**Background**

A firm hires out handling cells to factories for weeks or months at a time. It needs a floor-mounted six-axis industrial robot arm for machine tending and palletising. The arms travel by fork truck, are run by crews who don't know them, and come back knocked and dirty. The control cabinet is supplied separately.

**Goals**

- Carry 25 kg, with its centre of mass up to 100 mm beyond the tool face and 80 mm to one side.
- Reach 1723 mm from the first axis to the wrist centre.
- Sweep at least 300° about the base. Swing a full load through 90° at full reach in 1.0 s or less.
- Turn at 130°/s or more on the three main axes, and 270°/s or more on the three wrist axes.
- Repeat a position within ±0.1 mm.
- Let two people exchange a damaged forearm and wrist at the depot within two hours.

**Constraints**

- Volume: 300 arms a year.
- Factory cost: no more than EUR 16,000 each, without the cabinet.
- Mass: no more than 330 kg.
- The foot with its sockets, unplugged, fits within 700 × 550 mm. It bolts to existing floor plates with four M20 anchors on a 400 mm square.
- Tool face: ISO 9409-1-63-4-M6.
- Supply: 400 V three-phase drives. No axis may drop when power fails.
- Protection: IP65. No loose cables along the forearm.
- If control fails at full speed, each main axis must be stopped mechanically, and the damage kept to replaceable parts.

The maker assembles and tests in house, and has a machine shop. It buys from foundries, sheet-metal and welding firms, plastics moulders, forges, gear cutters, electronics assemblers, finishers and drive suppliers.

---

**1. What the load asks of each axis**

The worst pose is the arm stretched level with the load offset. The load then hangs 1.80 m from axis 2: 25 × 9.81 × 1.80 = 441 N m. The links add an estimated 620 N m.

About axis 1 the load gives 25 × 1.96² = 96 kg m² and the links about as much again, say 195 in all. A 90° swing in 1.0 s at 170°/s needs 6.3 rad/s², so 195 × 6.3 = 1,230 N m.

| Axis | Needs, N m | Rated / peak, N m | Motor and total ratio |
|---|---|---|---|
| 1 | 1,230, accelerating | 980 / 2,450 | 2.5 kW, 147:1 |
| 2 | 1,060, holding | 1,100 / 2,700 | 3 kW, 145:1 |
| 3 | 390, holding | 412 / 1,029 | 1.5 kW, 126:1 |
| 4 | 66, wrist bent | 99 / 280 | 750 W, 83:1 |
| 5 | 66, holding | 87 / 204 | 400 W, 100:1 |
| 6 | 20, holding | 33 / 73 | 200 W, 80:1 |

Every motor has a spring-applied brake, which closes when power fails.

**2. A plain serial arm, without a balancer**

A spring balancer would relieve axis 2, but it adds an exposed strut and two more pivots to a machine that gets knocked. The stretched pose uses 96% of axis 2's rating, on estimated link masses. I treat it as a pose to pass through, but the margin stays open until the links are weighed.

Link lengths are 170 mm forward to axis 2, 760 mm to axis 3, then 780 mm along and 145 mm up to the wrist centre. That gives 170 + 760 + 793 = 1723 mm.

**3. One-sided upper arm, in iron**

A fork at the shoulder would need a second bearing. The cycloidal reducers already have main bearings that carry the arm, so it stands on one side of them. This leaves motors 2 and 3 open on the other side.

The arm is a hollow ductile iron casting with 8 mm walls, 167 mm wide at the waist. At axis 2's peak its waist sees about 20 MPa, so stiffness decides. The same section in aluminium would bend about 2.4 times as far. Milling it from solid would start with about 260 kg of iron for a piece of about 40 kg. The cost limit rules that out.

From the elbow housing outward the castings are aluminium A356. Iron is 2.6 times as dense, and axis 3 has only about 20 N m to spare.

**4. The harness runs through the base axis**

With motor 1 on the axis, the cables would have to loop round the turret. Instead it stands 120 mm off centre. A 24-tooth pinion drives a 96-tooth gear on a hollow 36.75:1 reducer. Fourteen cables fit a circle of about 50 mm, and pass up a tube of 56 mm bore.

The gear pair has 0.10 mm backlash. The reducer divides it: 0.10 / 96 / 36.75 × 1,863 = 0.05 mm at the tool face.

Case-hardened gears with ground flanks would carry more, but cost more. I use tempered 42CrMo4 with the teeth hobbed last on the ground bore, so no quench moves them. The estimated flank stress at peak is 690 MPa of 750 allowed. The 90° swing takes half that torque, so 690 × √0.5 = 490 MPa. The peak is too close for an estimate, and needs a full rating to ISO 6336.

**5. Wrist motors near their axes**

Shafts and bevels from the elbow would keep motor mass back, but each arm would need its bevel meshes set. Motor 6 weighs 1.3 kg. Inside the wrist it costs 1.3 × 9.81 × 1.55 = 20 N m at axis 2, so it goes there.

Motor 5 lies across the forearm. A 9 mm wide belt with a 5 mm pitch drives the reducer in the fork. At peak the belt pulls only 204 / 100 / 0.019 = 107 N, before losses.

**6. A forearm that comes off whole**

A turned flange stays on the axis 4 reducer. The forearm sits on its 100 mm spigot and a dowel, held by eight M6 screws reached from outside. Wrist and drives come away with it once the leads are unplugged and unclamped under the far cover and drawn back.

**7. Stops that give way before the castings**

- Axis 1: a hardened 20 mm pin meets a polyurethane pad on a steel bar, 45 × 25 mm, at ±169.3°. Peak torque brings 2,450 / 0.164 = 15 kN. Only the inner 23 mm of the bar's width lies in the ring's slot, so I count on no more than that. At 16 mm thick it would yield at 9.3 kN, and the motor could push on past it. At 25 mm it yields at 23 × 25² / 6 × 345 / 37.5 = 22 kN. A runaway bends it, and it is renewed by one screw.
- Axis 1 at full speed is not covered. It brings 195 / 2 × 2.97² = 860 J. While it bends, the bar resists with 23 × 25² / 4 × 345 / 1000 = 1,240 N m, and the motor's push uses up 560 of that. It would have to bend by 860 / 680 = 1.3 rad, some 70°, which is too far to be sure of holding the pin. A stop that gives way over a longer path has still to be worked out, and ring, pin and the pin's hole in the turret be shown to bear its force and the motor's push. The model doesn't have such a stop.
- Axes 2 and 3: polyurethane buffers, met 2° beyond travel. An estimated 460 J and 165 J come to under 5 J per cm³. The motors also push on, with 2,700 / 0.155 = 17 kN and 1,029 / 0.125 = 8 kN. The buffers' squeeze under both, and the strength of the cast pads and lugs, must be calculated before release.

**8. Cables, seals and supply**

- Power and signal sockets differ in size and gender, so they can't be swapped. They sit on a box behind the 470 mm foot.
- The harness leaves the turret, enters the upper arm on axis 2 and leaves it on axis 3. Split seals grip each cable, and braided sleeves guard the two outside loops.
- Four cables pass through the hollow axis 4 reducer. Two flat cables wind like a clock spring across axis 5 to motor 6.
- Lip seals run on the cable tube, on the axis 4 output and on its cable sleeve. The other axes rely on the seals of their reducers and bearings. O-rings close reducers 1 to 4 and the motors on grease rooms.

**Making, at 300 a year**

- Sand cast iron, seats milled or turned: base, base ring, turret, upper arm. Most cast outlines carry 1.5° draft.
- Sand cast A356, joint faces milled: connector box, elbow housing and cover, collar, forearm, oval covers, wrist housing.
- Turned, ground and hobbed 42CrMo4: two gears, two pinions.
- Turned 6061: seal ring, roll flange, side cap, pulleys, trunnion, bearing housing, wrist nose, flange housing.
- Turned steel: cable tube, cable sleeve, tool flange, bearing cap, pulley flanges. The tube and sleeve have hardened, ground seal tracks.
- Laser-cut sheet: connector plate, bracket, hatch, eye plate, arm caps, motor plate. Only the motor plate is bent.
- Sawn bar: axis 1 stop.
- Etched board with placed parts: encoder board.
- Bought: motors, reducers, bearings, seals, belt, buffers, sockets, clamps, screws.

**Assembly**

1. Bolt ring and stop to the base.
2. Build reducer 1 and centre gear into the turret, lower it on the ring and bolt it from below. Push up the cable tube.
3. Fit motor 1, reducer 2, the upper arm and motor 2.
4. Fit the elbow with reducer 3, then motor 3.
5. Build the axis 4 drive on the bench and bolt it to the elbow.
6. Fit sleeve, roll flange and forearm, then the wrist with reducer 5.
7. Fit motor 6 and plug it in. Fit trunnion, reducer 6 and tool flange, then motor 5 and belt.
8. Lay the harness with joints at mid travel, and close caps and covers round it. Fit the connector box and its board, fill axes 1 to 4 with grease, and set zeros with a 6 mm key in the slots.

**Check against the brief**

- Payload 25 kg: not shown yet. By estimate axes 2 and 3 hold it at 96% and 95% of their ratings. If the weighed links bring either over, it needs a larger drive. Axis 2 is to be tested warm.
- Reach: met, 1723 mm.
- Sweep: met, 336°.
- 90° swing: to be tested. It needs half of axis 1's peak.
- Speeds: met by the ratings, 150°/s at the slowest main axis (130 asked) and 300°/s at the slowest wrist axis (270 asked).
- Repeatability, IP65 and forearm exchange time: to be tested.
- Overrun: missed on axis 1, whose stop bar is strong enough for the motor's push but not for full speed. All three main axes are to be tested.
- Mass: to be weighed. I specify 260 kg, but a sum by links gives about 290. Both are under 330.
- Foot: met, 602 × 470 mm, on the 400 mm anchor square.
- Tool face and 400 V supply: met, with four M6 and a 6 mm dowel hole on 63 mm, a 40 mm recess, and six 400 V motors.
- No drop when power fails: every motor has a brake, but the holding torques are to be tested.
- Forearm cables: met, all inside.
- Fork truck: the turret has four M12 threads for transport, but the brackets for them aren't designed yet.
- Cost: not costed. Sand castings, hobbed gears, catalogue drives, and covers and cap halves used twice serve it. Quotes must be summed against the EUR 16,000.

Open points and trade-offs:

- The supplier must confirm 2.5 kW from motor 1's 100 mm frame. At 1.5 kW axis 1 is rated at only about 600 N m, and would need longer pauses between swings or a larger motor.
- The axis 4 bearing carries about 290 N m at rest of some 580 allowed, so the controller must limit axis 3's ramps. That doesn't help when control fails: the bearing's load in a buffer hit is still to be found.
- Only the controller limits axes 4 to 6.
- Buffers and their lugs need inspection after a full-speed hit.
- The cable loops at shoulder and elbow stay exposed.
- A few short edges must be scraped by hand.

design.py (build123d, millimetres) builds the pieces and their assembly, and ends with product, the parts list, where each made piece names the folder of its shop programs. Its other words: bodies: what moves as one, the first standing still; joins: how the copies of a body hold; joints: a tree, each at 0 in the pose drawn; stops: copies that meet at the end of a range; couples: gears, screws, belts and cables; cables: drawn only; order: each copy with the way it comes from, and how far; show: about six seconds of the product at work; stands: false if it is held, hung or bolted down; mounted: what a wall, door or bench holds; yearly: how many are made in a year; spec: the ratings, loads, sizes and flows of such a product; drives: what moves each axis; tools: tool points with their payload. Part 1 of 5:

FILE: design.py
"""Six-axis industrial robot arm: 25 kg payload, 1723 mm reach to the wrist centre."""
import math
from dataclasses import dataclass, replace
from functools import cache

from build123d import *


# ---------------------------------------------------------------- axes and pose
SHOULDER_X, SHOULDER_Z = -170, 515      # axis 2 from the foot's middle
ARM_LENGTH = 760                        # axis 2 to axis 3
ROLL_RISE = 145                         # axis 3 to axis 4
FORE_LENGTH = 780                       # axis 3 to the wrist centre
HAND_LENGTH = 140                       # wrist centre to the tool face
LEAN, DROOP = 16.5, 24
DRAFT = 1.5
# travel from the upright pose with level forearm; about +y, positive is back and up
TRAVEL = {1: (-168, 168), 2: (-145, 90), 3: (-80, 155), 4: (-180, 180), 5: (-125, 125), 6: (-360, 360)}
OVERRUN = 2                             # the buffers of axes 2 and 3 are met this far beyond; the controller alone limits axes 4 to 6

ARM = Pos(SHOULDER_X, 0, SHOULDER_Z) * Rot(0, LEAN, 0)
ELBOW = ARM * Pos(0, 0, ARM_LENGTH)
ROLL = ELBOW * Pos(0, 0, ROLL_RISE)
WRIST = ROLL * Pos(-FORE_LENGTH, 0, 0) * Rot(0, -DROOP, 0)

# ---------------------------------------------------------------- base
PLATE, PLATE_TOP, PLATE_CORNER, FOOT, FOOT_HIGH = 470, 36, 14, 118, 8
CONE_FOOT_R, CONE_TOP_R, CONE_BLEND, BASE_TOP = 222, 180, 10, 172
NECK_HALF, NECK_TOP, FLARE_X, FLARE_HALF, FLARE_TOP = 76, 134, 208, 140, 152
BOX_X, BOX_END, BOX_HALF, BOX_LOW, BOX_TOP, BOX_ROUND = 243, 336, 148, 20, 180, 36
RING_R, RING_DECK, RING_NECK_R, RING_TOP = 176, 228, 150, 245
SCALLOP_D, SCALLOP_Z = 36, 200

# ---------------------------------------------------------------- turret
TURRET_Z, DISC_R, DISC_TOP = 247, 180, 288
DRUM_R, RIM_WALL, RIM_Y, DRUM_Y, WEB_Y, TURRET_BACK, BUTTRESS_Y = 139, 9, -72, -63, -55, 22, 80
WEB_FOOT_X, WEB_KNEE, WEB_HEEL_X = -152, (92, 440), 104
MOTOR1_Y, MOTOR1_Z, MOTOR2_Y = -120, 335, -86
LUG_X, LUG_Y, LUG_Z = 95, -180, 270     # transport pads
HUB_ROOM_R = 143                        # the arm's hub turns inside the buttress
# two pads on the drum, for the zero slot and for a hose clip; both run on to the mould's parting
DRUM_PAD_R, ZERO_PAD_ANGLE, CLIP_PAD_ANGLE, CLIP_PAD_Y = 146, -10, -66, -42

# ---------------------------------------------------------------- upper arm
ARM_FOOT_R, ARM_HEAD_R, ARM_FLANK_R = 128, 90, 3300
ARM_NEAR, ARM_PART, ARM_FAR, ARM_EDGE = 95, 150, 172, 26
HUB_R, HUB_Y, HEAD_HUB_R, HEAD_HUB_Y = 126, 24, 86, 78
PLUG_D, PLUG_Z = 62, (262, 515)
SHOULDER_PAD, ELBOW_PAD = (-22, 19), (174, 209)     # stop pads: degrees from the arm's own up, toward +x
SHOULDER_PAD_Y, ELBOW_PAD_Y = 62, 80

# ---------------------------------------------------------------- elbow
ELBOW_R, ELBOW_NEAR, ELBOW_FAR, RECESS_R, MOTOR3_Y = 88, -74, 76, 80, -56
COLLAR_X, COLLAR_END, COLLAR_R, SEAL_END, SEAL_R = -108, -172, 91, -214, 87
EAR_Y, EAR_Z, EAR_STEP, EAR_LONG, COLLAR_FLANGE = 98, 100, 34, 18, 14
COLLAR_FLAT = 34                        # a shallow flat, degrees from the top toward the near side
SEAM_AT, SEAM_TILT = (80, 148), 22      # the rear cover's joint
# x, tilt, near, far, low, high: the housing's outline, high and low from axis 4
ELBOW_ROWS = [(-108, 0, 93, 92, -97, 97), (-70, 4, 95, 91, -96, 100), (-25, 10, 98, 88, -95, 103), (28, 16, 97, 78, -97, 104), (80, 22, 92, 74, -100, 101)]
# height over the joint, and how far near, far, low and high have drawn in
DOME_ROWS = [(0, 0, 0, 0, 0), (20, 2, 2, 8, 2), (44, 8, 7, 22, 10), (65, 20, 17, 40, 27), (80, 40, 32, 59, 50), (86, 62, 48, 76, 72)]
HATCH_AT, HATCH_SIZE, HATCH_Y = (-63, 10), (50, 96), -90
OUTLET_AT, OUTLET_Y = (30, -8), -102

# ---------------------------------------------------------------- forearm and wrist
ROOT_X, ROOT_R, ROOT_END = -215, 73, -236
# x, half width, half height, fullness
NECK_ROWS = [(ROOT_END, 69.5, 69.5, 2), (-255, 68.5, 68.5, 2), (-285, 63, 62, 2), (-320, 62, 58, 2.1), (-360, 66, 56, 2.5), (-400, 69, 56, 3), (-450, 70, 56, 3.5)]
NECK_ROOM = [(ROOT_END, 47.5, 47.5, 2), (-255, 48.5, 50, 2), (-285, 48, 50, 2), (-320, 48, 48.5, 2.1), (-360, 48, 47, 2.5), (-400, 48, 49, 3), (-450, 48, 49, 3.5)]
OVAL_FRONT_R, OVAL_REAR_R, OVAL_LENGTH, OVAL_FLANK_R = 65, 60, 358, 1150
CHEEK_OUT, CHEEK_IN, OVAL_HIGH, OVAL_WALL, SIGHT_AT = 73, 55, 27, 4, (168, -30)
BARREL_R, BARREL_HALF, WRIST_R, NOSE_X, NOSE_END = 60, 53.5, 52, -84, -111
HOUSING_R, HOUSING_END, FLANGE_D = 48.5, -131, 80

# ---------------------------------------------------------------- inside: walls and levels
BASE_WALL, BASE_DECK, RING_PILOT_D, RING_LOW, RING_ROOM_R = 11, 150, 270, 167, 138
TUNNEL_HALF, TUNNEL_LOW, TUNNEL_HIGH, ENTRY_X, ENTRY_LONG = 62, 46, 122, 215, 16
BOX_WALL, LID_THICK = 6, 5
CARRIER1_Z, CARRIER2_Y, CARRIER3_Y, OUTPUT4_X, OUTPUT5_Y, OUTPUT6_X = 192, 28, 82, -218, -41, -122
TUBE_D, TUBE_BORE, TUBE_FLANGE_D, TUBE_FLANGE, TUBE_TOP = 65, 56, 92, 6, 331
GEAR1_Z, GEAR1_WIDE, GEAR_ROOF, BEARING1_Z, SEAL1_Z, PINION1_Z = 274, 16, 294, 291, 317, 273
MODULE1, GEAR1_TEETH, PINION1_TEETH = 2, 96, 24
MODULE4, GEAR4_TEETH, PINION4_TEETH, GEAR4_X, GEAR4_WIDE = 1.5, 40, 24, -128, 14
MOTOR4_Z = MODULE4 * (GEAR4_TEETH + PINION4_TEETH) / 2
BACKLASH = 0.05                         # off each tooth
ARM_WALL, SHOULDER_FLOOR, ELBOW_FLOOR, SHOULDER_MOUTH_D, ELBOW_MOUTH_D, CAP_THICK = 8, 52, 104, 190, 120, 3
ARM_CAP_THICK, CAP_LAP = 5, 8           # each half of an arm cap laps this far past the middle
ELBOW_WALL, DOME_WALL, COLLAR_WALL, ROOT_BORE, ROOT_PILOT_D, ROOT_SPIGOT = 6, 5, 14, 38, 100, 4
SLEEVE_D, SLEEVE_BORE, SLEEVE_FLANGE_D, SLEEVE_FLANGE, SLEEVE_END = 32, 27, 46, 3, -114
LINER_COLLAR_D, LINER_COLLAR = 42, 1.5
MOTOR5_X, MOTOR5_Y, MOTOR_PLATE, MOTOR6_X = -540, -59, 4, -59
PULLEY_TEETH, BELT_PITCH, BELT_WIDE, PULLEY_Y, PULLEY_LONG, PULLEY_FLANGE = 24, 5, 9, -79, 14.5, 1.2
PULLEY_R = PULLEY_TEETH * BELT_PITCH / (2 * math.pi) - 0.57
CHEEK_RIM, CHEEK_POCKET, FORK_ROOT, FORK_WALL = 13, 6.5, 108, 10
CHEEK_SEAT, WRIST_NEAR, WRIST_FAR, WRIST_BORE, WRIST_MOUTH_D, BEARING5_Y = 64, -32.5, 38, 82, 57, 57
TRUNNION_Y, TRUNNION_D, TRUNNION_BORE = 45, 80, 38
DRUM5_D, GUIDE5_D, DRUM5_END = 44, 84, 94.5     # the flat cables of motor 6 wind on the trunnion's end, and unwind against a rim
FLAT_WIDE, FLAT_THICK, FLAT_Y, FLAT_CLAMP_AT = 10, 2, (79, 89), (63, 38)
PORT_D = 40                             # holes for the slit cable bushes: the motors' plugs pass them
BUNDLE_D, FORE_BUNDLE_D = 28, 18        # the harness in the upper arm, and the leads of motors 5 and 6
TURRET_PORT, ELBOW_PORT, MOTOR3_PORT = (8, 372), (-63, 118), (64, 90)
DOG_R, DOG_D, DOG_LONG, DOG_SUNK = 164, 20, 40, 23      # a hardened pin, in a P7 hole under the turret, meets the stop of axis 1
STOP_X, STOP_WIDE, STOP_THICK, STOP_LOW, STOP_BOLT_Z = 153, 45, 25, 173, 187
STOP2_R, STOP2_Y, STOP3_R, STOP3_Y = 155, 67, 125, 82.5     # the middles of the buffers
ZERO_WIDE = 6                           # a key this thick drops into both slots of a joint when it stands at zero
EYE_X, SHELF_Y, SHELF_Z = -157, -74, -74
PLAY, RING_PLAY = 0.04, 0.3             # on the diameter of a spigot in its H7 seat; of the base ring's
BEARING_GRIP, JOURNAL_GRIP = 0.03, 0.01 # a P7 seat is this much under its bearing, a k5 journal this much over
PIN_GRIP = 0.02                         # the p6 shank of a diamond pin is this much over its H7 hole
FLOAT = 0.5                             # the reducers locate their shafts, so each support bearing stands off one shoulder
BEARING1, BEARING5 = (100, 125, 13), (45, 68, 12)       # 6820 and 6909: bore, outside, width
PULLEY_BEARING, PILOT_BEARING = (20, 32, 7), (10, 22, 6)    # 6804 and 6900, on both sides of the wave generator of axis 5
CIRCLIP, CIRCLIP_GROOVE = 1.2, (33.7, 1.3)                  # DIN 472 for a 32 mm bore: its thickness; its groove, across and wide
SEAL1, SEAL4, SLEEVE_SEAL = (65, 85, 8), (110, 130, 12), (32, 45, 7)        # DIN 3760 lip seals
CORD, GROOVE_WIDE, GROOVE_DEEP = 2, 2.7, 1.5            # O-rings

# ISO metric threads and ISO 4762 heads
PITCH = {3: 0.5, 4: 0.7, 5: 0.8, 6: 1, 8: 1.25, 10: 1.5, 12: 1.75}
TAP_DRILL = {3: 2.5, 4: 3.3, 5: 4.2, 6: 5, 8: 6.8, 10: 8.5, 12: 10.2}
CLEARANCE = {3: 3.4, 4: 4.5, 5: 5.5, 6: 6.6, 8: 9, 10: 11, 12: 13.5}
HEAD = {3: (5.5, 2.5), 4: (7, 3), 5: (8.5, 4), 6: (10, 5), 8: (13, 6), 10: (16, 8), 12: (18, 10)}     # across, key
DRILL_POINT = 140
EDGE_BREAK = 0.4                        # open cut edges are chamfered this much on the mill, but small pieces are tumbled


# ================================================================ planes, outlines and features
def up(z, x=0, y=0):
    return Plane((x, y, z), (1, 0, 0), (0, 0, 1))


def down(z, x=0, y=0):
    return Plane((x, y, z), (1, 0, 0), (0, 0, -1))


def near(y, x=0, z=0):
    return Plane((x, y, z), (1, 0, 0), (0, -1, 0))


def far(y, x=0, z=0):
    return Plane((x, y, z), (-1, 0, 0), (0, 1, 0))


def front(x, y=0, z=0):
    return Plane((x, y, z), (0, -1, 0), (-1, 0, 0))


def rear(x, y=0, z=0):
    return Plane((x, y, z), (0, 1, 0), (1, 0, 0))


def polar(r, angle, about=(0, 0)):
    return about[0] + r * math.cos(math.radians(angle)), about[1] + r * math.sin(math.radians(angle))


def circle_of(count, d, start=0):
    return [polar(d / 2, start + 360 * k / count) for k in range(count)]


def corners(a, b):
    return [(a, b), (-a, b), (-a, -b), (a, -b)]


def tangent(centre, r, point, side):
    """Where a line from the point touches the circle."""
    dx, dy = point[0] - centre[0], point[1] - centre[1]
    return polar(r, math.degrees(math.atan2(dy, dx) + side * math.acos(r / math.hypot(dx, dy))), centre)


def outline(points, round_by=0):
    with BuildSketch() as sketch:
        with BuildLine():
            Polyline(*points, close=True)
        make_face()
        if round_by:
            fillet(sketch.vertices(), round_by)
    return sketch.sketch.face()


def section(profile):
    """Half of a round piece, as (r, z), to be revolved about z."""
    return Plane.XZ * outline(profile)


def oblong(width, high, round_by, at=(0, 0)):
    return outline([(at[0] + x, at[1] + y) for x, y in corners(width / 2, high / 2)], round_by)


def disc(r, at=(0, 0)):
    return Face(Wire.make_circle(r, Plane((*at, 0))))


def sector(r0, r1, angles, about=(0, 0)):
    """Part of a ring; its angles count from up toward +x."""
    a, m, b = 90 - angles[0], 90 - sum(angles) / 2, 90 - angles[1]
    with BuildSketch() as sketch:
        with BuildLine():
            ThreePointArc(*(polar(r0, t, about) for t in (a, m, b)))
            Line(polar(r0, b, about), polar(r1, b, about))
            ThreePointArc(*(polar(r1, t, about) for t in (b, m, a)))
            Line(polar(r1, a, about), polar(r0, a, about))
        make_face()
    return sketch.sketch.face()


def link_outline(r0, r1, length, flank, inset=0):
    """Two round ends on the x axis, joined by arcs: a positive flank radius bulges, a negative one draws in."""
    d0, d1 = abs(flank - r0), abs(flank - r1)
    cx = (d0 ** 2 - d1 ** 2 + length ** 2) / (2 * length)
    cy = -math.copysign(math.sqrt(d0 ** 2 - cx ** 2), flank)
    a = Vector(-cx, -cy) * ((r0 - inset) / (flank - r0))
    b = Vector(length - cx, -cy) * ((r1 - inset) / (flank - r1)) + Vector(length, 0)
    m = Vector(cx, cy + flank - inset)
    flip = lambda p: Vector(p.X, -p.Y)
    with BuildSketch() as sketch:
        with BuildLine():
            ThreePointArc(flip(b), (length + r1 - inset, 0), b)
            ThreePointArc(b, m, a)
            ThreePointArc(a, (inset - r0, 0), flip(a))
            ThreePointArc(flip(a), flip(m), flip(b))
        make_face()
    return sketch.sketch.face()


def oval(face, left, right, low, high, full_low, full_high):
    """A full oval on that plane. Its halves lean in from the parting line, for draft; fullness 2 is an ellipse."""
    mid, half, lean, edges = (low + high) / 2, (high - low) / 2, math.tan(math.radians(DRAFT)), []
    for width in (-left, right):
        points = []
        for k in range(15):
            c, s = polar(1, 180 * k / 14 - 90)
            n = full_low if s < 0 else full_high
            r = (abs(c) ** n + abs(s) ** n) ** (-1 / n)
            points.append(Vector(width * r * c, mid + r * s * (half - lean * abs(width) * r * c)))
        way = math.copysign(1, width)
        edges.append(Edge.make_spline(points, [Vector(way, lean), Vector(-way, lean)]))
    return face * Face(Wire(edges))


def drawn(shape, face, amount, draft=DRAFT):
    """The outline, laid on the face and drawn out of it (into it, if negative), narrowing by its draft."""
    flat = face * shape
    flat = flat if flat.normal_at().dot(face.z_dir) * amount > 0 else -flat
    way = face.z_dir * amount
    return Solid.extrude_taper(flat, way, draft) if draft else Solid.extrude(flat, way)


def stop_pad(r0, r1, angles, face, high):
    """A cast pad in the shape of a ring's sector."""
    less = abs(high) * math.tan(math.radians(3))
    turn = math.degrees(less / r0)
    top = sector(r0 + less, r1 - less, (angles[0] + turn, angles[1] - turn))
    return Solid.make_loft([(face * sector(r0, r1, angles)).outer_wire(), (face.offset(high) * top).outer_wire()], ruled=True)


def parted(shape, y0, y1, parting=0):
    """An outline in x and z from y0 to y1, drafted both ways from the parting."""
    return drawn(shape, near(parting), parting - y0) + drawn(shape, near(parting), parting - y1)


def spun(profile, face=Plane.XY):
    return face * Solid.revolve(section(profile), 360, Axis.Z)


@dataclass
class Cut:
    """Like holes that go into a face: drilled, tapped, reamed, or a milled round seat."""
    kind: str
    face: Plane
    d: float
    depth: float
    spots: tuple = ((0, 0),)
    through: bool = False
    lead: float = 0         # lead-in chamfer
    above: float = 0        # metal stands this high over the face
    fit: bool = False       # H7
    pitch: float = 0        # a fine thread
    spare: float = 2        # the drill goes this much deeper than the reamer
    cone: float = 90        # included angle of the lead-in

    @property
    def thread_pitch(self):
        return self.pitch or PITCH[self.d]

    @property
    def drill_d(self):
        return {"tap": self.d - self.pitch if self.pitch else TAP_DRILL.get(self.d), "ream": self.d - 0.2}.get(self.kind, self.d)

    @property
    def drill_depth(self):
        return self.depth + (0 if self.through or self.kind in ("drill", "seat") else 3 * self.thread_pitch if self.kind == "tap" else self.spare)

    def cutter(self):
        r, core, ramp = self.d / 2, self.drill_d / 2, self.lead / math.tan(math.radians(self.cone / 2))
        mouth = [(0, self.above), (r + self.lead, self.above)] + ([(r + self.lead, 0)] if self.above and self.lead else []) + ([(r, -ramp)] if self.lead else [])
        if self.through or self.kind == "seat":
            return spun([*mouth, (r, -self.depth), (0, -self.depth)])
        step = [(r, -self.depth), (core, -self.depth)] if core < r else []
        return spun([*mouth, *step, (core, -self.drill_depth), (0, -self.drill_depth - core / math.tan(math.radians(DRILL_POINT / 2)))])


def seat(face, d, depth, lead=0, fit=False, **more):
    return Cut("seat", face, d, depth, lead=lead, fit=fit, **more)


def pilot(face, d, depth, **more):
    return seat(face, d, depth, 0.5, True, **more)


def sealed_pilot(face, d, depth):
    """An O-ring slides in over a lead-in of 30 degrees."""
    return seat(face, d, depth, 1, True, cone=60)


@dataclass
class Slot:
    """A zero slot. It begins at the radius start from the face's origin, and runs outward at that angle."""
    face: Plane
    angle: float
    start: float
    end: float
    depth: float
    spots = ((0, 0),)

    def cutter(self):
        with BuildPart() as slot:
            with BuildSketch():
                with PolarLocations((self.start + self.end + ZERO_WIDE) / 2, 1, self.angle):
                    SlotOverall(self.end + ZERO_WIDE - self.start, ZERO_WIDE)
            extrude(amount=-self.depth)
        return slot.part


def machine(cuts):
    """Cuts these holes and seats into the piece that is being built."""
    tools = [(cut.cutter(), cut) for cut in cuts]
    if tools:
        add([tool.moved(cut.face.location * Pos(*spot)) for tool, cut in tools for spot in cut.spots], mode=Mode.SUBTRACT)


@dataclass
class Bolts:
    """A set of cap screws; grip is what they pass before their thread."""
    size: int
    length: int
    grip: float
    spots: list

    def clear(self, face, depth=None, above=0):
        return Cut("drill", face, CLEARANCE[self.size], depth or self.grip, self.spots, True, above=above)

    def tap(self, face, through=0):
        return Cut("tap", face, self.size, through or self.length - self.grip + 2 * PITCH[self.size], self.spots, bool(through))

    def sink(self, face, d, depth, above=0):
        return Cut("seat", face, d, depth, self.spots, above=above)


@dataclass
class Buffer:
    """A polyurethane block on a steel foot and two sunk screws."""
    long: int
    wide: int
    high: int
    bolts: Bolts


@dataclass
class Stop:
    """Places a buffer with its face on a radius; the angle counts from up toward +x, and way is +1 where the pad runs toward greater angles."""
    buffer: Buffer
    r: float
    y: float
    angle: float
    way: int
    about: tuple = (0, 0)

    @property
    def foot(self):
        return Pos(*polar(self.r, 90 - self.angle, self.about)) * Rot(0, 0, 90 * self.way - self.angle) * Pos(0, -self.buffer.high)

    @property
    def face(self):
        return Plane(near(self.y).location * self.foot * Rot(-90 - DRAFT, 0, 0))

    def lug(self, long, y):
        """The cast lug behind the buffer, from y outward."""
        return drawn(self.foot * oblong(self.buffer.long + 4, long + 6, 3, (0, 3 - long / 2)), near(y), y - self.y - self.buffer.wide / 2)

    def room(self, y):
        """What is left free for the buffer, from y outward; its drafted wall is the buffer's seat."""
        lean, long = (self.y - y) * math.tan(math.radians(DRAFT)), self.buffer.high + 8
        return drawn(self.foot * oblong(self.buffer.long + 7, long, 3, (0, lean + long / 2)), near(y), y - self.y - self.buffer.wide, -DRAFT)

    def backing(self, long, y):
        """The metal inside a hollow casting, from y outward, that carries the lug and closes the room."""
        return drawn(self.foot * oblong(self.buffer.long + 18, self.buffer.high + long + 14, 8, (0, (self.buffer.high + 14 - long) / 2)), near(y), y - self.y - self.buffer.wide, -DRAFT)


def threads(*cuts):
    return [{"male": False, "d": c.d, "pitch": c.thread_pitch, "from": list(c.face.from_local_coords((x, y, 0))), "to": list(c.face.from_local_coords((x, y, -c.depth)))}
            for c in cuts for x, y in c.spots]


def gear_outline(module, teeth):
    """Involute teeth of 20 degrees, the first one on +x."""
    pitch_r, angle = module * teeth / 2, math.radians(20)
    base, tip, root = pitch_r * math.cos(angle), pitch_r + module, pitch_r - 1.25 * module
    involute = lambda a: math.tan(a) - a
    half = lambda r: math.degrees((math.pi * module / 2 - BACKLASH) / (2 * pitch_r) + involute(angle) - involute(math.acos(min(base / r, 1))))
    start = max(base, root + 0.3 * module)
    toe = half(start) + math.degrees(0.2 * module / root)
    tooth = [Edge.make_three_point_arc(*(polar(tip, side * half(tip)) for side in (-1, 0, 1))), Edge.make_line(polar(root, toe), polar(root, 360 / teeth - toe))]
    for side in (-1, 1):
        tooth += [Edge.make_three_point_arc(*(polar(r, side * half(r)) for r in (start, (start + tip) / 2, tip))), Edge.make_line(polar(start, side * half(start)), polar(root, side * toe))]
    return Face(Wire.combine([edge.rotate(Axis.Z, 360 * k / teeth) for k in range(teeth) for edge in tooth], 1e-4)[0])


# ================================================================ bought drives, by their catalogue sizes
@dataclass
class Motor:
    """AC servo with brake and absolute encoder. Its face is z = 0, the shaft points to -z, the plugs to +y."""
    frame: int
    flange: int
    long: int
    cap_d: int
    cap_long: int
    pilot: int
    bolt_circle: int
    screw: int
    shaft_d: int
    shaft_long: int
    key: int
    plugs: list     # power and encoder: z, width, height over the axis
    tail_brake: bool = False        # the brake reaches into the round cap, so the windings fill the frame

    @property
    def brake_span(self):
        return (self.long - 14, self.long + 29) if self.tail_brake else (0.68 * self.long, self.long - 10)

    @property
    def spots(self):
        return circle_of(4, self.bolt_circle, 45)

    @property
    def key_top(self):
        return self.shaft_d / 2 + {5: 2, 6: 2.5}[self.key]

    @property
    def keyway_top(self):
        return self.key_top + 0.3

    @property
    def end_tap(self):
        return Cut("tap", down(-self.shaft_long), self.key, 16, through=True)


SHAFT_SHOULDER = 5
SERVO_3000 = Motor(130, 14, 168, 104, 66, 110, 145, 8, 22, 30, 6, [(130, 46, 112), (200, 26, 72)])      # its short shaft ends behind the input gear's teeth
SERVO_2500 = Motor(100, 12, 124, 76, 46, 95, 115, 8, 19, 45, 6, [(86, 36, 64), (138, 24, 48)], True)
SERVO_1500 = Motor(100, 12, 118, 80, 44, 95, 115, 8, 19, 45, 6, [(92, 34, 62), (138, 24, 49)])
SERVO_750 = Motor(80, 10, 116, 62, 28, 70, 90, 6, 19, 35, 6, [(92, 22, 54), (128, 16, 46)])
SERVO_400 = Motor(60, 8, 96, 56, 24, 50, 70, 4, 14, 30, 5, [(70, 14, 36), (86, 12, 36)])
SERVO_200 = Motor(60, 8, 77, 56, 24, 50, 70, 4, 14, 30, 5, [(50, 14, 35), (66, 12, 35)])      # its two sockets pass under the wrist's wall; the leads are plugged in afterwards


@dataclass
class Reducer:
    """Its output face is z = 0, and its input lies toward +z."""
    flange_d: int
    body_d: int
    out_d: int
    long: int
    case_from: float
    flange_from: int
    flange_to: int
    bore: float
    case_bolts: Bolts
    out_bolts: Bolts
    input_d: int
    input_from: float
    dowel: tuple = ()
    ring_d: int = 0     # O-ring in the output face
    cup_floor: float = 0    # a unit that is open behind; its wave generator comes loose

    @property
    def dowel_size(self):
        return (8, 20) if self.ring_d else (6, 12)

    @property
    def dowel_angle(self):
        (x, y), = self.dowel
        return math.degrees(math.atan2(y, x))

    def dowel_seat(self, face):
        return Cut("ream", face, self.dowel_size[0], self.dowel_size[1] / 2 + 1, self.dowel)

    @property
    def out_tap(self):
        bolts = self.out_bolts
        return Cut("tap", down(0), bolts.size, bolts.tap(down(0)).depth, [(x, -y) for x, y in bolts.spots], True)

    @property
    def dowel_hole(self):
        return Cut("ream", down(0), self.dowel_size[0], self.dowel_size[1] / 2, [(x, -y) for x, y in self.dowel], True)


REDUCER1 = Reducer(250, 199, 170, 72, 6, 31, 55, 71, Bolts(8, 35, 24, circle_of(12, 233, 15)), Bolts(12, 45, 25, circle_of(9, 140)), 94, 44, [(-70, 0)], 100)
REDUCER2 = Reducer(221, 186, 160, 80, 7, 22, 44, 36, Bolts(10, 40, 22, circle_of(16, 204, 11.25)), Bolts(12, 45, 24, circle_of(12, 128, 15)), 32, 52, [(0, 64)], 102)
REDUCER3 = Reducer(159, 133, 112, 66, 6, 18, 36, 26, Bolts(6, 30, 18, circle_of(16, 146, 11.25)), Bolts(10, 40, 22, circle_of(9, 88, 90)), 22, 46, [(0, -44)], 66)
REDUCER4 = Reducer(142, 118, 110, 62, 18, 34, 46, 32.4, Bolts(5, 25, 12, circle_of(12, 131, 15)), Bolts(8, 35, 22, circle_of(8, 76, 22.5)), 46, 24, [(0, 38)])
# axis 5 has a high-torque unit of size 25 with a full-length flexspline: at 100:1 it is rated 87 N m, and bears 204 at each start and stop; axis 6 a cup unit of size 20
REDUCER5 = Reducer(110, 86, 70, 37, 13.5, 23, 32, 0, Bolts(4, 16, 9, circle_of(8, 96, 22.5)), Bolts(5, 16, 5, circle_of(12, 46, 15)), 22, 18, [(0, 29)], cup_floor=16)
REDUCER6 = Reducer(90, 70, 58, 45, 3, 4, 11, 0, Bolts(4, 25, 15, circle_of(8, 80)), Bolts(5, 12, 5, circle_of(6, 29)), 24, 32.5, [(0, 22)], cup_floor=16)
RATIO = {1: 36.75, 2: 145, 3: 126, 4: 50, 5: 100, 6: 80}

# ================================================================ screwed joints
ANCHORS, ANCHOR_D, FOOT_DOWELS = corners(200, 200), 22, corners(150, 212)
RING_BOLTS = Bolts(12, 45, SCALLOP_Z - BASE_TOP, circle_of(16, 324, 11.25))
RING_DOWEL = [(-150, 0)]
TUBE_BOLTS = Bolts(4, 16, TUBE_FLANGE, circle_of(4, 81, 45))
STOP_BOLT = Bolts(8, 60, STOP_WIDE, [(0, 0)])
BUFFER1 = Buffer(44, 15, 8, Bolts(4, 10, 3, [(6, 0), (16, 0)]))     # the dog meets it at 169 degrees either way
# These have a steel striking plate too. At full speed and load axis 2 brings 460 J and axis 3 165 J, which is under 5 J a cm3 of polyurethane
BUFFER2, BUFFER3 = Buffer(50, 52, 48, Bolts(5, 12, 3, [(-10, 0), (10, 0)])), Buffer(62, 22, 34, Bolts(4, 12, 3, [(-14, 0), (16, 0)]))
BOX_BOLTS = Bolts(8, 20, BOX_WALL, [(y, z) for y in (-84, 84) for z in (56, 122)])
LID_BOLTS = Bolts(5, 12, LID_THICK, [(y, z) for y in (-90, 0, 90) for z in (BOX_LOW + 8, BOX_TOP - 8)] + [(side * (BOX_HALF - 8), 100) for side in (-1, 1)])
# Bulkhead housings: size 16B for power, four M4 on 103 x 32; size 10B for signals, on 83 x 32. Neither takes the other's plug
SOCKET_AT, SOCKET_WINDOWS, SOCKET_DEEP = [(-62, 66), (62, 66)], [(86, 35), (65, 35)], 20
SOCKET_BOLTS = [Bolts(4, 8, 3.5, corners(pitch / 2, 16)) for pitch in (103, 83)]
BOARD_SIZE, BOARD_Z, BOARD_THICK, STANDOFF = (150, 60), 130, 1.6, 12
BOARD_BOLTS = Bolts(3, 6, BOARD_THICK, corners(70, 25))
ENCODER_PLUGS, SIGNAL_HEADER = [(21 * (k - 2.5), -17) for k in range(6)], (0, 1)
CELLS_AT, CELL_PEGS = [(-7, 18), (59, 18)], [(-2.75, -6), (-49.25, 6)]
EARTH_LUG, WASHER, LOCK_WASHER = 1.4, (5.3, 10, 1), (5.3, 10, 0.6)
EARTH_BOLT = Bolts(5, 8, LOCK_WASHER[2] + EARTH_LUG + WASHER[2], [(0, 0)])
EARTH_AT, ARM_EARTH_Z = (0, 66), 44     # on the connector plate, and inside the arm's hub
BASE_EARTH_BOLT, BASE_EARTH_AT = Bolts(5, 20, EARTH_BOLT.grip + BOX_WALL, [(0, 0)]), (45, 37)       # it bonds box and base
GEAR1_BOLTS = Bolts(5, 35, 27, circle_of(6, 83))
MOTOR1_BOLTS = Bolts(8, 25, SERVO_2500.flange, SERVO_2500.spots)
MOTOR2_BOLTS = Bolts(8, 30, SERVO_3000.flange, SERVO_3000.spots)
MOTOR3_BOLTS = Bolts(8, 25, SERVO_1500.flange, SERVO_1500.spots)
MOTOR4_BOLTS = Bolts(6, 20, SERVO_750.flange, SERVO_750.spots)
MOTOR5_BOLTS = Bolts(4, 12, SERVO_400.flange, SERVO_400.spots)
MOTOR6_BOLTS = Bolts(4, 16, SERVO_200.flange, SERVO_200.spots)
HARNESS_BOLTS = Bolts(5, 16, ARM_WALL, [(x, z) for z in PLUG_Z for x in (-17, 17)])
GLAND_BOLTS = Bolts(5, 16, 8, [(0, -27), (0, 27)])
TWIN_BOLTS, TWIN_HIGH, TWIN_LONG, TWIN_HOLES = Bolts(5, 40, 30, [(0, -19), (0, 19)]), 18, 14, {"power": 6, "encoder": -8}     # a twin clamp for the cables of motor 1, and one for motor 2
ELBOW_CLAMP_BOLTS, FORE_CLAMP_BOLTS, FORE_CLAMP_X = Bolts(5, 12, 4, [(0, -30), (0, 30)]), Bolts(5, 16, 9, [(0, -17), (0, 17)]), -410
BRACKET_BOLTS, CLAMP_AT, CLAMP_TILT = Bolts(6, 16, 6, [(-30, 466), (-58, 448)]), (136, 499), 28
SHOULDER_CAP_BOLTS = Bolts(5, 10, ARM_CAP_THICK, circle_of(8, 208))
ELBOW_CAP_BOLTS = Bolts(5, 10, ARM_CAP_THICK, circle_of(6, 137))
COLLAR_BOLTS = Bolts(6, 25, COLLAR_FLANGE, [(side * EAR_Y, k * EAR_STEP) for side in (-1, 1) for k in (-1, 0, 1)] + corners(EAR_STEP, EAR_Z))
COLLAR_DOWELS = [(0, -EAR_Z), (0, EAR_Z)]
DOME_BOLTS = Bolts(5, 20, 10, [(-40, 88), (-40, -86), (63, 48), (63, -44)])
VALVE_BOLTS = Bolts(6, 10, 0, corners(9, 12))
HATCH_BOLTS = Bolts(4, 10, CAP_THICK, corners(18, 41))
OUTLET_BOLTS = Bolts(4, 12, 5, circle_of(6, 46, 30))
SHELF_BOLT = Bolts(6, 16, 4, [(0, 0)])
GEAR4_BOLTS = Bolts(3, 16, 11, circle_of(6, 40))
SEAL_BOLTS = Bolts(5, 45, 34, circle_of(8, 160))
ROOT_BOLTS, ROOT_DOWEL = Bolts(6, 25, 13, [*corners(62, 10), *corners(10, 62)]), polar(60, 45)     # two in each pocket of the forearm's neck, reached from outside
OVAL_BOLTS = Bolts(4, 16, 7, [(x, side * z) for x, z in ((5, 60), (126, 70), (247, 68), (366, 54)) for side in (-1, 1)] + [(-60, 0), (412, 0)])
PLATE_BOLTS, JACK_X, JACK_PIN_X, JACK_LONG = Bolts(5, 12, MOTOR_PLATE + WASHER[2], corners(24, 44)), -66, -92, 35
NOSE_BOLTS = Bolts(4, 25, 15, circle_of(16, 93, 11.25))
BEARING_CAP_BOLTS = Bolts(3, 10, 3, circle_of(4, 78, 45))
TRUNNION_BOLTS = Bolts(4, 12, 5, circle_of(6, 68, 30))
FLAT_CLAMP_BOLTS = Bolts(4, 10, 4, [(0, -10), (0, 10)])
COUPLING_X, COUPLING_Z, COUPLING_LONG, COUPLING_HIGH = 113, 9, 44, 8.5     # two unlike plug couplings on the far cheek take the flat cables of motor 6
COUPLING_BOLTS = Bolts(4, 10, 3, [(COUPLING_X, -21), (COUPLING_X, 21)])


ZEROS = {
    "Base ring": [Slot(up(RING_DECK), 90, RING_R - 5, RING_R, 5)],
    "Turret": [Slot(down(TURRET_Z), -90, RING_R - 5, DISC_R, 5), Slot(far(TURRET_BACK, SHOULDER_X, SHOULDER_Z), 90 + ZERO_PAD_ANGLE, DRUM_R + 1, DRUM_PAD_R, 10)],
    "Upper arm": [Slot(near(SHOULDER_PAD_Y), 90 - ZERO_PAD_ANGLE, HUB_ROOM_R - 7.5, HUB_ROOM_R + 17, 4), Slot(near(ELBOW_PAD_Y, 0, ARM_LENGTH), -90, 111, 142, 4)],
    "Elbow housing": [Slot(far(ELBOW_FAR), -90, ELBOW_R - 4.5, ELBOW_R, 8)],
    "Seal ring": [Slot(up(COLLAR_END - SEAL_END), 112.5, ROOT_R - 5, SEAL_R, 5)],
    "Roll flange": [Slot(down(0), -112.5, ROOT_R - 5, ROOT_R, 10)],
    "Forearm": [Slot(near(-CHEEK_OUT, -FORE_LENGTH), 180, OVAL_FRONT_R, OVAL_FRONT_R + 6, CHEEK_OUT - CHEEK_IN + 0.5)],
    "Wrist housing": [Slot(near(-BARREL_HALF), 180, OVAL_FRONT_R - 2, -NOSE_X, 4.5)],
    "Flange housing": [Slot(up(NOSE_END - HOUSING_END), 112.5, FLANGE_D / 2 - 3, HOUSING_R, 4)],
    "Tool flange": [Slot(up(HAND_LENGTH + OUTPUT6_X), 112.5, FLANGE_D / 2 - 3, FLANGE_D / 2, 8.5)],
}


def plug_hole(face, depth):
    return Cut("tap", face, 10, depth, through=True, pitch=1)     # M10x1 for a DIN 908 grease plug


def motor_seat(face, motor, depth):
    """Pilot for a motor, with the step for its O-ring."""
    return [seat(face, motor.pilot + 2 * GROOVE_WIDE, GROOVE_DEEP), pilot(face.offset(-GROOVE_DEEP), motor.pilot, depth - GROOVE_DEEP)]


# ================================================================ the castings' outer forms
# The small blends at the feet of pads and ribs are left to the pattern maker
SHOULDER = (SHOULDER_X, SHOULDER_Z)
STOPS2 = [Stop(BUFFER2, STOP2_R, STOP2_Y, pad + end + way * OVERRUN, way, SHOULDER) for pad, end, way in zip(SHOULDER_PAD, TRAVEL[2], (-1, 1))]
STOPS3 = [Stop(BUFFER3, STOP3_R, STOP3_Y, pad - end + way * OVERRUN, way) for pad, end, way in zip(ELBOW_PAD[::-1], TRAVEL[3], (1, -1))]
STOP3_FLOOR, STOP3_LUG = STOP3_Y - BUFFER3.wide / 2 - 1, 20
COLLAR_STOP = replace(STOPS3[0], about=(0, -ROLL_RISE))
SEAM = Plane(Pos(SEAM_AT[0], 0, SEAM_AT[1]) * Rot(0, -SEAM_TILT, 0) * rear(0).location)


@cache
def base_skin():
    with BuildPart() as base:
        add(drawn(oblong(PLATE, PLATE, PLATE_CORNER), up(FOOT_HIGH), PLATE_TOP - FOOT_HIGH))
        for spot in corners((PLATE - FOOT) / 2, (PLATE - FOOT) / 2):
            add(drawn(oblong(FOOT, FOOT, PLATE_CORNER, spot), up(FOOT_HIGH), -FOOT_HIGH))
        revolve(section([(0, PLATE_TOP), (CONE_FOOT_R, PLATE_TOP), (CONE_TOP_R, BASE_TOP), (0, BASE_TOP)]), Axis.Z)
        fillet(base.edges().filter_by(GeomType.CIRCLE).sort_by(SortBy.RADIUS)[-1], CONE_BLEND)
        # the cable neck flares out to the connector box
        rows = [(150, NECK_HALF, NECK_TOP), (FLARE_X, NECK_HALF, NECK_TOP), (BOX_X - 5, FLARE_HALF, FLARE_TOP), (BOX_X, FLARE_HALF, FLARE_TOP)]
        loft([rear(x) * outline([(-half, FOOT_HIGH), (half, FOOT_HIGH), (half - 7, top - 8), (half - 14, top), (14 - half, top), (7 - half, top - 8)])
              for x, half, top in rows], ruled=True)
    return base.part


def box_outline(inset=0):
    with BuildSketch() as sketch:
        with Locations((0, (BOX_LOW + BOX_TOP) / 2)):
            Rectangle(2 * (BOX_HALF - inset), BOX_TOP - BOX_LOW - 2 * inset)
        low, high = sketch.vertices().group_by(Axis.Y)
        fillet(high, BOX_ROUND - inset)
        fillet(sketch.vertices().group_by(Axis.Y)[0], 12 - inset)
    return sketch.sketch.face()


def web_outline(inset=0, whole=True):
    """The turret from the side: the shoulder drum on a leg that slopes down to the disc."""
    r, foot = DRUM_R - inset, (WEB_FOOT_X + 1.35 * inset, DISC_TOP - 4)
    back = [WEB_KNEE, (WEB_HEEL_X, foot[1])] if whole else [(-58, 430), (-58, foot[1])]
    a = tangent(SHOULDER, r, foot, -1)
    b = tangent(SHOULDER, r, back[0], 1) if whole else polar(r, -25, SHOULDER)
    with BuildSketch() as sketch:
        with BuildLine():
            ThreePointArc(a, polar(r, 90, SHOULDER), b)
            Polyline(b, *back, foot, a)
        make_face()
    return sketch.sketch.face()


BACK_POCKETS = [([(-134, 302), (-62, 302), (-62, 370), (-80, 384), (-116, 358)], 12), ([(-30, 470), (14, 470), (14, 500), (-34, 550)], 0)]
NICHE_X, NICHE_WIDE, NICHE_RIB_X, NICHE_RIB_Y = 14, 124, -57, -20


def turret_niche():
    steps = [(oblong(NICHE_WIDE, 150, 24, (NICHE_X, 358)), 8), (oblong(118, 118, 22, (NICHE_X, 341)), 66), (oblong(70, 84, 14, (NICHE_RIB_X - 1, 346)), NICHE_RIB_Y)]
    return [drawn(shape, near(RIM_Y), RIM_Y - floor) for shape, floor in steps]


@cache
def turret_skin():
    stop_fore, stop_back = (stop.angle for stop in STOPS2)
    with BuildPart() as turret:
        add(parted(web_outline(), WEB_Y, TURRET_BACK))
        add(drawn(web_outline(0.2, False), near(-4), -RIM_Y - 4))
        # buttress behind the web; its two ends carry the buffers of axis 2
        with BuildSketch(mode=Mode.PRIVATE) as buttress:
            with BuildLine():
                ends = [polar(HUB_ROOM_R, 90 - t, SHOULDER) for t in (stop_back, 160, stop_fore)]
                ThreePointArc(*ends)
                Polyline(ends[2], polar(HUB_ROOM_R + 12, 90 - stop_fore, SHOULDER), (WEB_FOOT_X + 3, DISC_TOP - 4), (WEB_HEEL_X - 3, DISC_TOP - 4), (WEB_KNEE[0] - 2, 414), ends[0])
            make_face()
        add(drawn(buttress.sketch.face(), near(0), -BUTTRESS_Y))
        # the dish inside the rim, the deep pocket under the drum, the cable niche
        for dish in (web_outline(RIM_WALL + 2, False), oblong(24, 30, 0, (-54, 432))):
            add(drawn(dish, near(RIM_Y), RIM_Y - DRUM_Y), mode=Mode.SUBTRACT)
        pocket = (outline([(-250, 420), (WEB_FOOT_X + 18, DISC_TOP - 2), (-68, DISC_TOP - 2), (-68, 440)]) - disc(DRUM_R - 9, SHOULDER)).faces().sort_by(SortBy.AREA)[-1]
        add(drawn(pocket, near(DRUM_Y), DRUM_Y), mode=Mode.SUBTRACT)
        for points, floor in BACK_POCKETS:
            add(drawn(outline(points, 9), near(BUTTRESS_Y), BUTTRESS_Y - floor), mode=Mode.SUBTRACT)
        add([stop.lug(26, 12) for stop in STOPS2])
        add([*turret_niche(), *[stop.room(TURRET_BACK) for stop in STOPS2]], mode=Mode.SUBTRACT)
        for angle, wide, y0, y1 in ((ZERO_PAD_ANGLE, 40, -40, TURRET_BACK), (CLIP_PAD_ANGLE, 22, CLIP_PAD_Y - 11, 2)):
            add(parted(Pos(*SHOULDER) * oblong(wide, 16, 3, (0, DRUM_PAD_R - 8)).rotate(Axis.Z, -angle), y0, y1))
        # motor 2 stands on a shallow cone with a square pad; two small pads take cable clips
        add(spun([(0, -2), (DRUM_R - 12.5, -2), (DRUM_R - 12.5, 0), (96, 10), (0, 10)], near(DRUM_Y, *SHOULDER)))
        add(drawn(oblong(150, 150, 12), near(DRUM_Y, *SHOULDER), DRUM_Y - MOTOR2_Y, 8))
        add(drawn(oblong(46, 22, 6, (0, 113)), near(DRUM_Y, *SHOULDER), 11, 5))
        add(drawn(oblong(22, 46, 6, (-113, 0)), near(DRUM_Y, *SHOULDER), 11, 5))
        add(drawn(outline([(22, 500), (34, 520), (66, 516), (88, 486), (88, 440)], 5), near(0), 46))
        # disc over reducer 1
        revolve(section([(0, TURRET_Z), (DISC_R, TURRET_Z), (DISC_R, TURRET_Z + 5), (DISC_R - 5, TURRET_Z + 9), (DISC_R - 5, 274), (DISC_R - 12, 278), (DISC_R - 14, 285),
                         (DISC_R - 22, DISC_TOP + 1), (122, 293), (106, 305), (74, 312), (60, 326), (42, 328), (0, 328)]), Axis.Z)
        add(drawn(oblong(116, 76, 4, (0, MOTOR1_Z - 32)), near(-62), 116))
        add(drawn(oblong(140, 33, 3, (0, 312)), near(-62), 124))
        add(drawn(oblong(46, 19, 3, (0, 312)), near(-186), 2))
        add(drawn(oblong(52, 72, 20, TURRET_PORT), near(70), 70 - BUTTRESS_Y - 3))
        add(drawn(disc(11, (0, 287)), near(-150), 32))
        for x in (-LUG_X, LUG_X):
            add([drawn(oblong(48, 26, 3, (x, LUG_Z)), face, -LUG_Y - 110) for face in (near(-110), far(110))])
        add(drawn(oblong(22, 54, 3, (0, 300)), far(70), -LUG_Y - 70))
        add(parted(oblong(32, 36, 3, (-166, TURRET_Z + 12)), -24, 24))
        split(bisect_by=up(TURRET_Z))
        add(parted(oblong(44, 26, 3, (-160, 311)), -12, 40))
    return turret.part


def arm_outline(inset=0):
    return link_outline(ARM_FOOT_R, ARM_HEAD_R, ARM_LENGTH, -ARM_FLANK_R, inset).rotate(Axis.Z, 90)


def arm_slab(inset=0):
    with BuildPart() as slab:
        add(parted(arm_outline(inset), ARM_NEAR + inset, ARM_FAR - inset, ARM_PART))
        fillet(slab.faces().sort_by(Axis.Y)[0].edges(), ARM_EDGE - inset)
        fillet(slab.faces().sort_by(Axis.Y)[-1].edges(), 12 - inset)
    return slab.part


@cache
def arm_skin():
    with BuildPart() as arm:
        add(arm_slab())
        deep = ARM_NEAR - HUB_Y
        add(spun([(0, -30), (HUB_R - 1, -30), (HUB_R - 2, 0), (HUB_R - 4, deep - 2), (HUB_R - 6, deep), (0, deep)], near(ARM_NEAR)))
        add(drawn(disc(HEAD_HUB_R + 1), near(ARM_NEAR + 28, 0, ARM_LENGTH), ARM_NEAR + 28 - HEAD_HUB_Y))
        add(stop_pad(HUB_ROOM_R - 3, HUB_ROOM_R + 17, SHOULDER_PAD, near(ARM_NEAR + 4), ARM_NEAR + 4 - SHOULDER_PAD_Y))
        add(stop_pad(116, 142, ELBOW_PAD, near(ARM_NEAR + 6, 0, ARM_LENGTH), ARM_NEAR + 6 - ELBOW_PAD_Y))
    return arm.part


def elbow_loft(wall=0):
    faces = []
    for x, tilt, left, right, low, high in ELBOW_ROWS:
        face = Plane(Pos(x, 0, SEAM_AT[1] if tilt == SEAM_TILT else ROLL_RISE) * Rot(0, -tilt, 0) * rear(0).location)
        faces.append(oval(face, left - wall, right - wall, low + wall, high - wall, 3.2, 3.2))
    return Solid.make_loft([f.outer_wire() for f in faces])


def dome_loft(wall, face):
    _, _, left, right, low, high = ELBOW_ROWS[-1]
    top = DOME_ROWS[-1][0]
    faces = [oval(face.offset(h * (top - wall) / top), left - a - wall, right - b - wall, low + c + wall, high - d - wall, 3.2 - h / 90, 3.2 - h / 90) for h, a, b, c, d in DOME_ROWS]
    return Solid.make_loft([f.outer_wire() for f in faces])


def ear_outlines():
    """Lugs round the joint of housing and collar: three on each side, a pad above and below."""
    ears = [outline([(side * y, k * EAR_STEP + z) for y, z in ((80, -11), (EAR_Y + 8, -7.5), (EAR_Y + 8, 7.5), (80, 11))][::side], 6) for side in (-1, 1) for k in (-1, 0, 1)]
    pads = [outline([(y, side * z) for y, z in ((-47, 86), (47, 86), (43, EAR_Z + 8), (0, EAR_Z + 9.5), (-43, EAR_Z + 8))][::side], 4) for side in (-1, 1)]
    return ears + pads


@cache
def elbow_skin():
    with BuildPart() as elbow:
        add(elbow_loft())
        add(parted(disc(ELBOW_R + 1), ELBOW_NEAR, ELBOW_FAR))
        add(drawn(disc(RECESS_R + 1), near(-104), -104 - MOTOR3_Y - 12), mode=Mode.SUBTRACT)
        add(drawn(oblong(110, 110, 10), near(MOTOR3_Y + 12), 12, 5))
        # a flat for the hatch, which steps up to the wider rear
        add(drawn(oblong(140, 150, 26, (-78, ROLL_RISE + 14)), near(-104), -104 - HATCH_Y - 4, 40), mode=Mode.SUBTRACT)
        add(drawn(oblong(HATCH_SIZE[0] + 4, HATCH_SIZE[1] + 4, 8, HATCH_AT), near(-70, 0, ROLL_RISE), -70 - HATCH_Y))
        add(drawn(disc(32, OUTLET_AT), near(-84, 0, ROLL_RISE), -84 - OUTLET_Y, 5))
        add(drawn(disc(26, MOTOR3_PORT), near(-56), 40, 2))
        add(drawn(disc(25.5, ELBOW_PORT), near(76), -17, 5))
        add(drawn(oblong(44, 50, 8), far(76, HATCH_AT[0] + 4, 170), EAR_Y + 8 - 76, 3))
        add([stop.lug(STOP3_LUG, 40) for stop in STOPS3])
        add([stop.room(STOP3_FLOOR) for stop in STOPS3], mode=Mode.SUBTRACT)
        split(bisect_by=rear(COLLAR_X))
        for ear in ear_outlines():
            add(drawn(ear, rear(COLLAR_X, 0, ROLL_RISE), EAR_LONG, 0))
    return elbow.part

@cache
def collar_skin():
    _, _, left, right, low, high = ELBOW_ROWS[0]
    with BuildPart() as collar:
        loft([oval(rear(COLLAR_X - x), left - less, right - less, low + less, high - less, 3.2, 3.2) for x, less in ((0, 0), (COLLAR_FLANGE - 2, 0.5))])
        add(drawn(disc(COLLAR_R + 0.5), rear(COLLAR_X), COLLAR_END - COLLAR_X))
        for ear in ear_outlines():
            add(drawn(ear, rear(COLLAR_X), -COLLAR_FLANGE))
        lug = drawn(oblong(36, 40, 3, (75, -63)), rear(COLLAR_X), -28)      # with the housing's lug it carries the lower buffer of axis 3
        add(lug.split(COLLAR_STOP.face, Keep.BOTTOM))
        notch = drawn(oblong(40, 50, 0, (STOP3_FLOOR + 20.5, -80)), rear(COLLAR_X), -COLLAR_FLANGE, -DRAFT)
        add(notch.split(COLLAR_STOP.face, Keep.TOP), mode=Mode.SUBTRACT)
        add(drawn(oblong(50, 10, 0, (0, COLLAR_R + 2.5)).rotate(Axis.Z, COLLAR_FLAT), rear(COLLAR_X - COLLAR_FLANGE), COLLAR_END - COLLAR_X, -1), mode=Mode.SUBTRACT)
        add(drawn(outline([(-44, SHELF_Z - 3), (-44, -48), (-72, -48), (-87, -61), (-87, SHELF_Z - 3)], 3), rear(COLLAR_X), COLLAR_END - COLLAR_X + 2))
    return collar.part


def oval_outline(inset=0):
    return link_outline(OVAL_FRONT_R, OVAL_REAR_R, OVAL_LENGTH, OVAL_FLANK_R, inset)


def neck_loft(wall=0):
    return Solid.make_loft([oval(rear(x), w - wall, w - wall, wall - h, h - wall, n, n).outer_wire() for x, w, h, n in NECK_ROWS])


def fork_outline(more=0):
    """The gap in which the wrist swings."""
    return outline([(-FORE_LENGTH + x, z) for x, z in ((-90, -100), (160 + more, -100), (FORK_ROOT + more, -50), (FORK_ROOT + more, 50), (160 + more, 100), (-90, 100))], 12)


@cache
def forearm_skin():
    with BuildPart() as forearm:
        add(parted(Pos(-FORE_LENGTH, 0) * oval_outline(-2), -CHEEK_OUT, CHEEK_OUT))
        add(neck_loft())
        add(drawn(oblong(16, 18, 3, (2 - OVAL_FRONT_R - FORE_LENGTH, 0)), near(0), CHEEK_OUT))       # a lug for the zero slot
        for face in (near(-75, -292), far(75, -292)):
            add(drawn(oblong(86, 66, 8), face, -20, 8), mode=Mode.SUBTRACT)
        for side in (-1, 1):
            flat = outline([(-60, 80), (-60, 54), (0, 56), (60, 54), (60, 80)]).rotate(Axis.Z, 90 - 90 * side)
            add(drawn(flat, rear(-252), -84, 0), mode=Mode.SUBTRACT)
    return forearm.part


@cache
def wrist_skin():
    with BuildPart() as wrist:
        add(parted(disc(BARREL_R + 1), -BARREL_HALF, BARREL_HALF))
        add(spun([(0, 0), (WRIST_R - 2, 0), (WRIST_R, -NOSE_X - 12), (WRIST_R, -NOSE_X), (0, -NOSE_X)], front(0)))
        add(drawn(oblong(50, 18, 2, (NOSE_X + 20, 0)), near(0), BARREL_HALF))       # a rib for the zero slot
        split(bisect_by=rear(NOSE_X))
    return wrist.part


# ================================================================ base
RING_BOLT_HOLES = Cut("drill", up(BASE_TOP), TAP_DRILL[RING_BOLTS.size], 42, RING_BOLTS.spots, True)
FOOT_DOWEL_HOLES = Cut("ream", up(PLATE_TOP), 12, PLATE_TOP, FOOT_DOWELS, True)
BOX_TAPS = [BOX_BOLTS.tap(rear(BOX_X)), BASE_EARTH_BOLT.tap(rear(BOX_X, *BASE_EARTH_AT))]
ANCHOR_SEAT = seat(up(PLATE_TOP), 42, 2, spots=ANCHORS)
BASE_CUTS = [
    pilot(up(BASE_TOP), RING_PILOT_D, BASE_TOP - BASE_DECK + 1),
    RING_BOLTS.tap(up(BASE_TOP)),
    Cut("ream", up(BASE_TOP), 10, 12, RING_DOWEL),
    ANCHOR_SEAT,
    Cut("drill", down(0), ANCHOR_D, PLATE_TOP, ANCHORS, True),      # M20 anchors on a 400 square
]


TUNNEL_Z = (TUNNEL_LOW + TUNNEL_HIGH) / 2


def tunnel_outline(more=0):
    return oblong(2 * (TUNNEL_HALF + more), TUNNEL_HIGH - TUNNEL_LOW + 2 * more, 12, (0, TUNNEL_Z))


@cache
def base_room():
    foot = CONE_FOOT_R - BASE_WALL - 1
    with BuildPart() as room:
        revolve(section([(0, 0), (foot + 1, 0), (foot, PLATE_TOP), (184, 126), (150, BASE_DECK - 8), (142, BASE_DECK), (0, BASE_DECK)]), Axis.Z)
        add(drawn(tunnel_outline(), rear(140), BOX_X + 20 - 140, 0))
    return room.part


def make_base():
    with BuildPart() as base:
        add(base_skin())
        add(base_room(), mode=Mode.SUBTRACT)
        machine([*BASE_CUTS, FOOT_DOWEL_HOLES, *BOX_TAPS])
        machine([RING_BOLT_HOLES])
    return base.part


RING_PROFILE = [(TUBE_D / 2 + GROOVE_WIDE, RING_LOW), (RING_PILOT_D / 2 - 1, RING_LOW), ((RING_PILOT_D - RING_PLAY) / 2, RING_LOW + 1), ((RING_PILOT_D - RING_PLAY) / 2, BASE_TOP),
                (RING_R, BASE_TOP), (RING_R, RING_DECK - 2), (RING_R - 2, RING_DECK), (RING_NECK_R, RING_DECK), (RING_NECK_R, RING_TOP), (RING_ROOM_R, RING_TOP),
                (RING_ROOM_R, CARRIER1_Z + 4), (REDUCER1.out_d / 2 + 0.5, CARRIER1_Z + 4), (REDUCER1.out_d / 2, CARRIER1_Z + 3.5), (REDUCER1.out_d / 2, CARRIER1_Z),
                (TUBE_D / 2, CARRIER1_Z), (TUBE_D / 2, RING_LOW + GROOVE_DEEP + 0.3), (TUBE_D / 2 + 0.3, RING_LOW + GROOVE_DEEP), (TUBE_D / 2 + GROOVE_WIDE, RING_LOW + GROOVE_DEEP)]
CARRIER_HOLES = REDUCER1.out_bolts.clear(down(RING_LOW))
DRAIN1_X, DRAIN1_Y, DRAIN1_Z, DRAIN1_IN = -9, 168, 181, 43        # the old grease of axis 1 leaves under the reducer
DRAIN1, DRAIN1_ROOF = far(DRAIN1_Y, DRAIN1_X, DRAIN1_Z), down(DRAIN1_Z + 10)
RING_CUTS = [
    RING_BOLTS.clear(down(BASE_TOP)),
    Cut("ream", down(BASE_TOP), 10, 12, RING_DOWEL),
    REDUCER1.dowel_seat(up(CARRIER1_Z)),
    TUBE_BOLTS.tap(down(RING_LOW)),
    STOP_BOLT.tap(rear(STOP_X, 0, STOP_BOLT_Z)),
    Cut("drill", up(CARRIER1_Z + 4), 10, CARRIER1_Z + 4 - RING_LOW, circle_of(3, 230, 60), True),       # water runs down through the base and out between its feet
    seat(up(CARRIER1_Z), 90, 3), Cut("drill", up(CARRIER1_Z), 8, CARRIER1_Z - DRAIN1_Z + 2, [(DRAIN1_X, DRAIN1_IN)]),
]
DRAIN1_HOLES = [Cut("drill", DRAIN1, 9, DRAIN1_Y - DRAIN1_IN), plug_hole(DRAIN1, 12)]
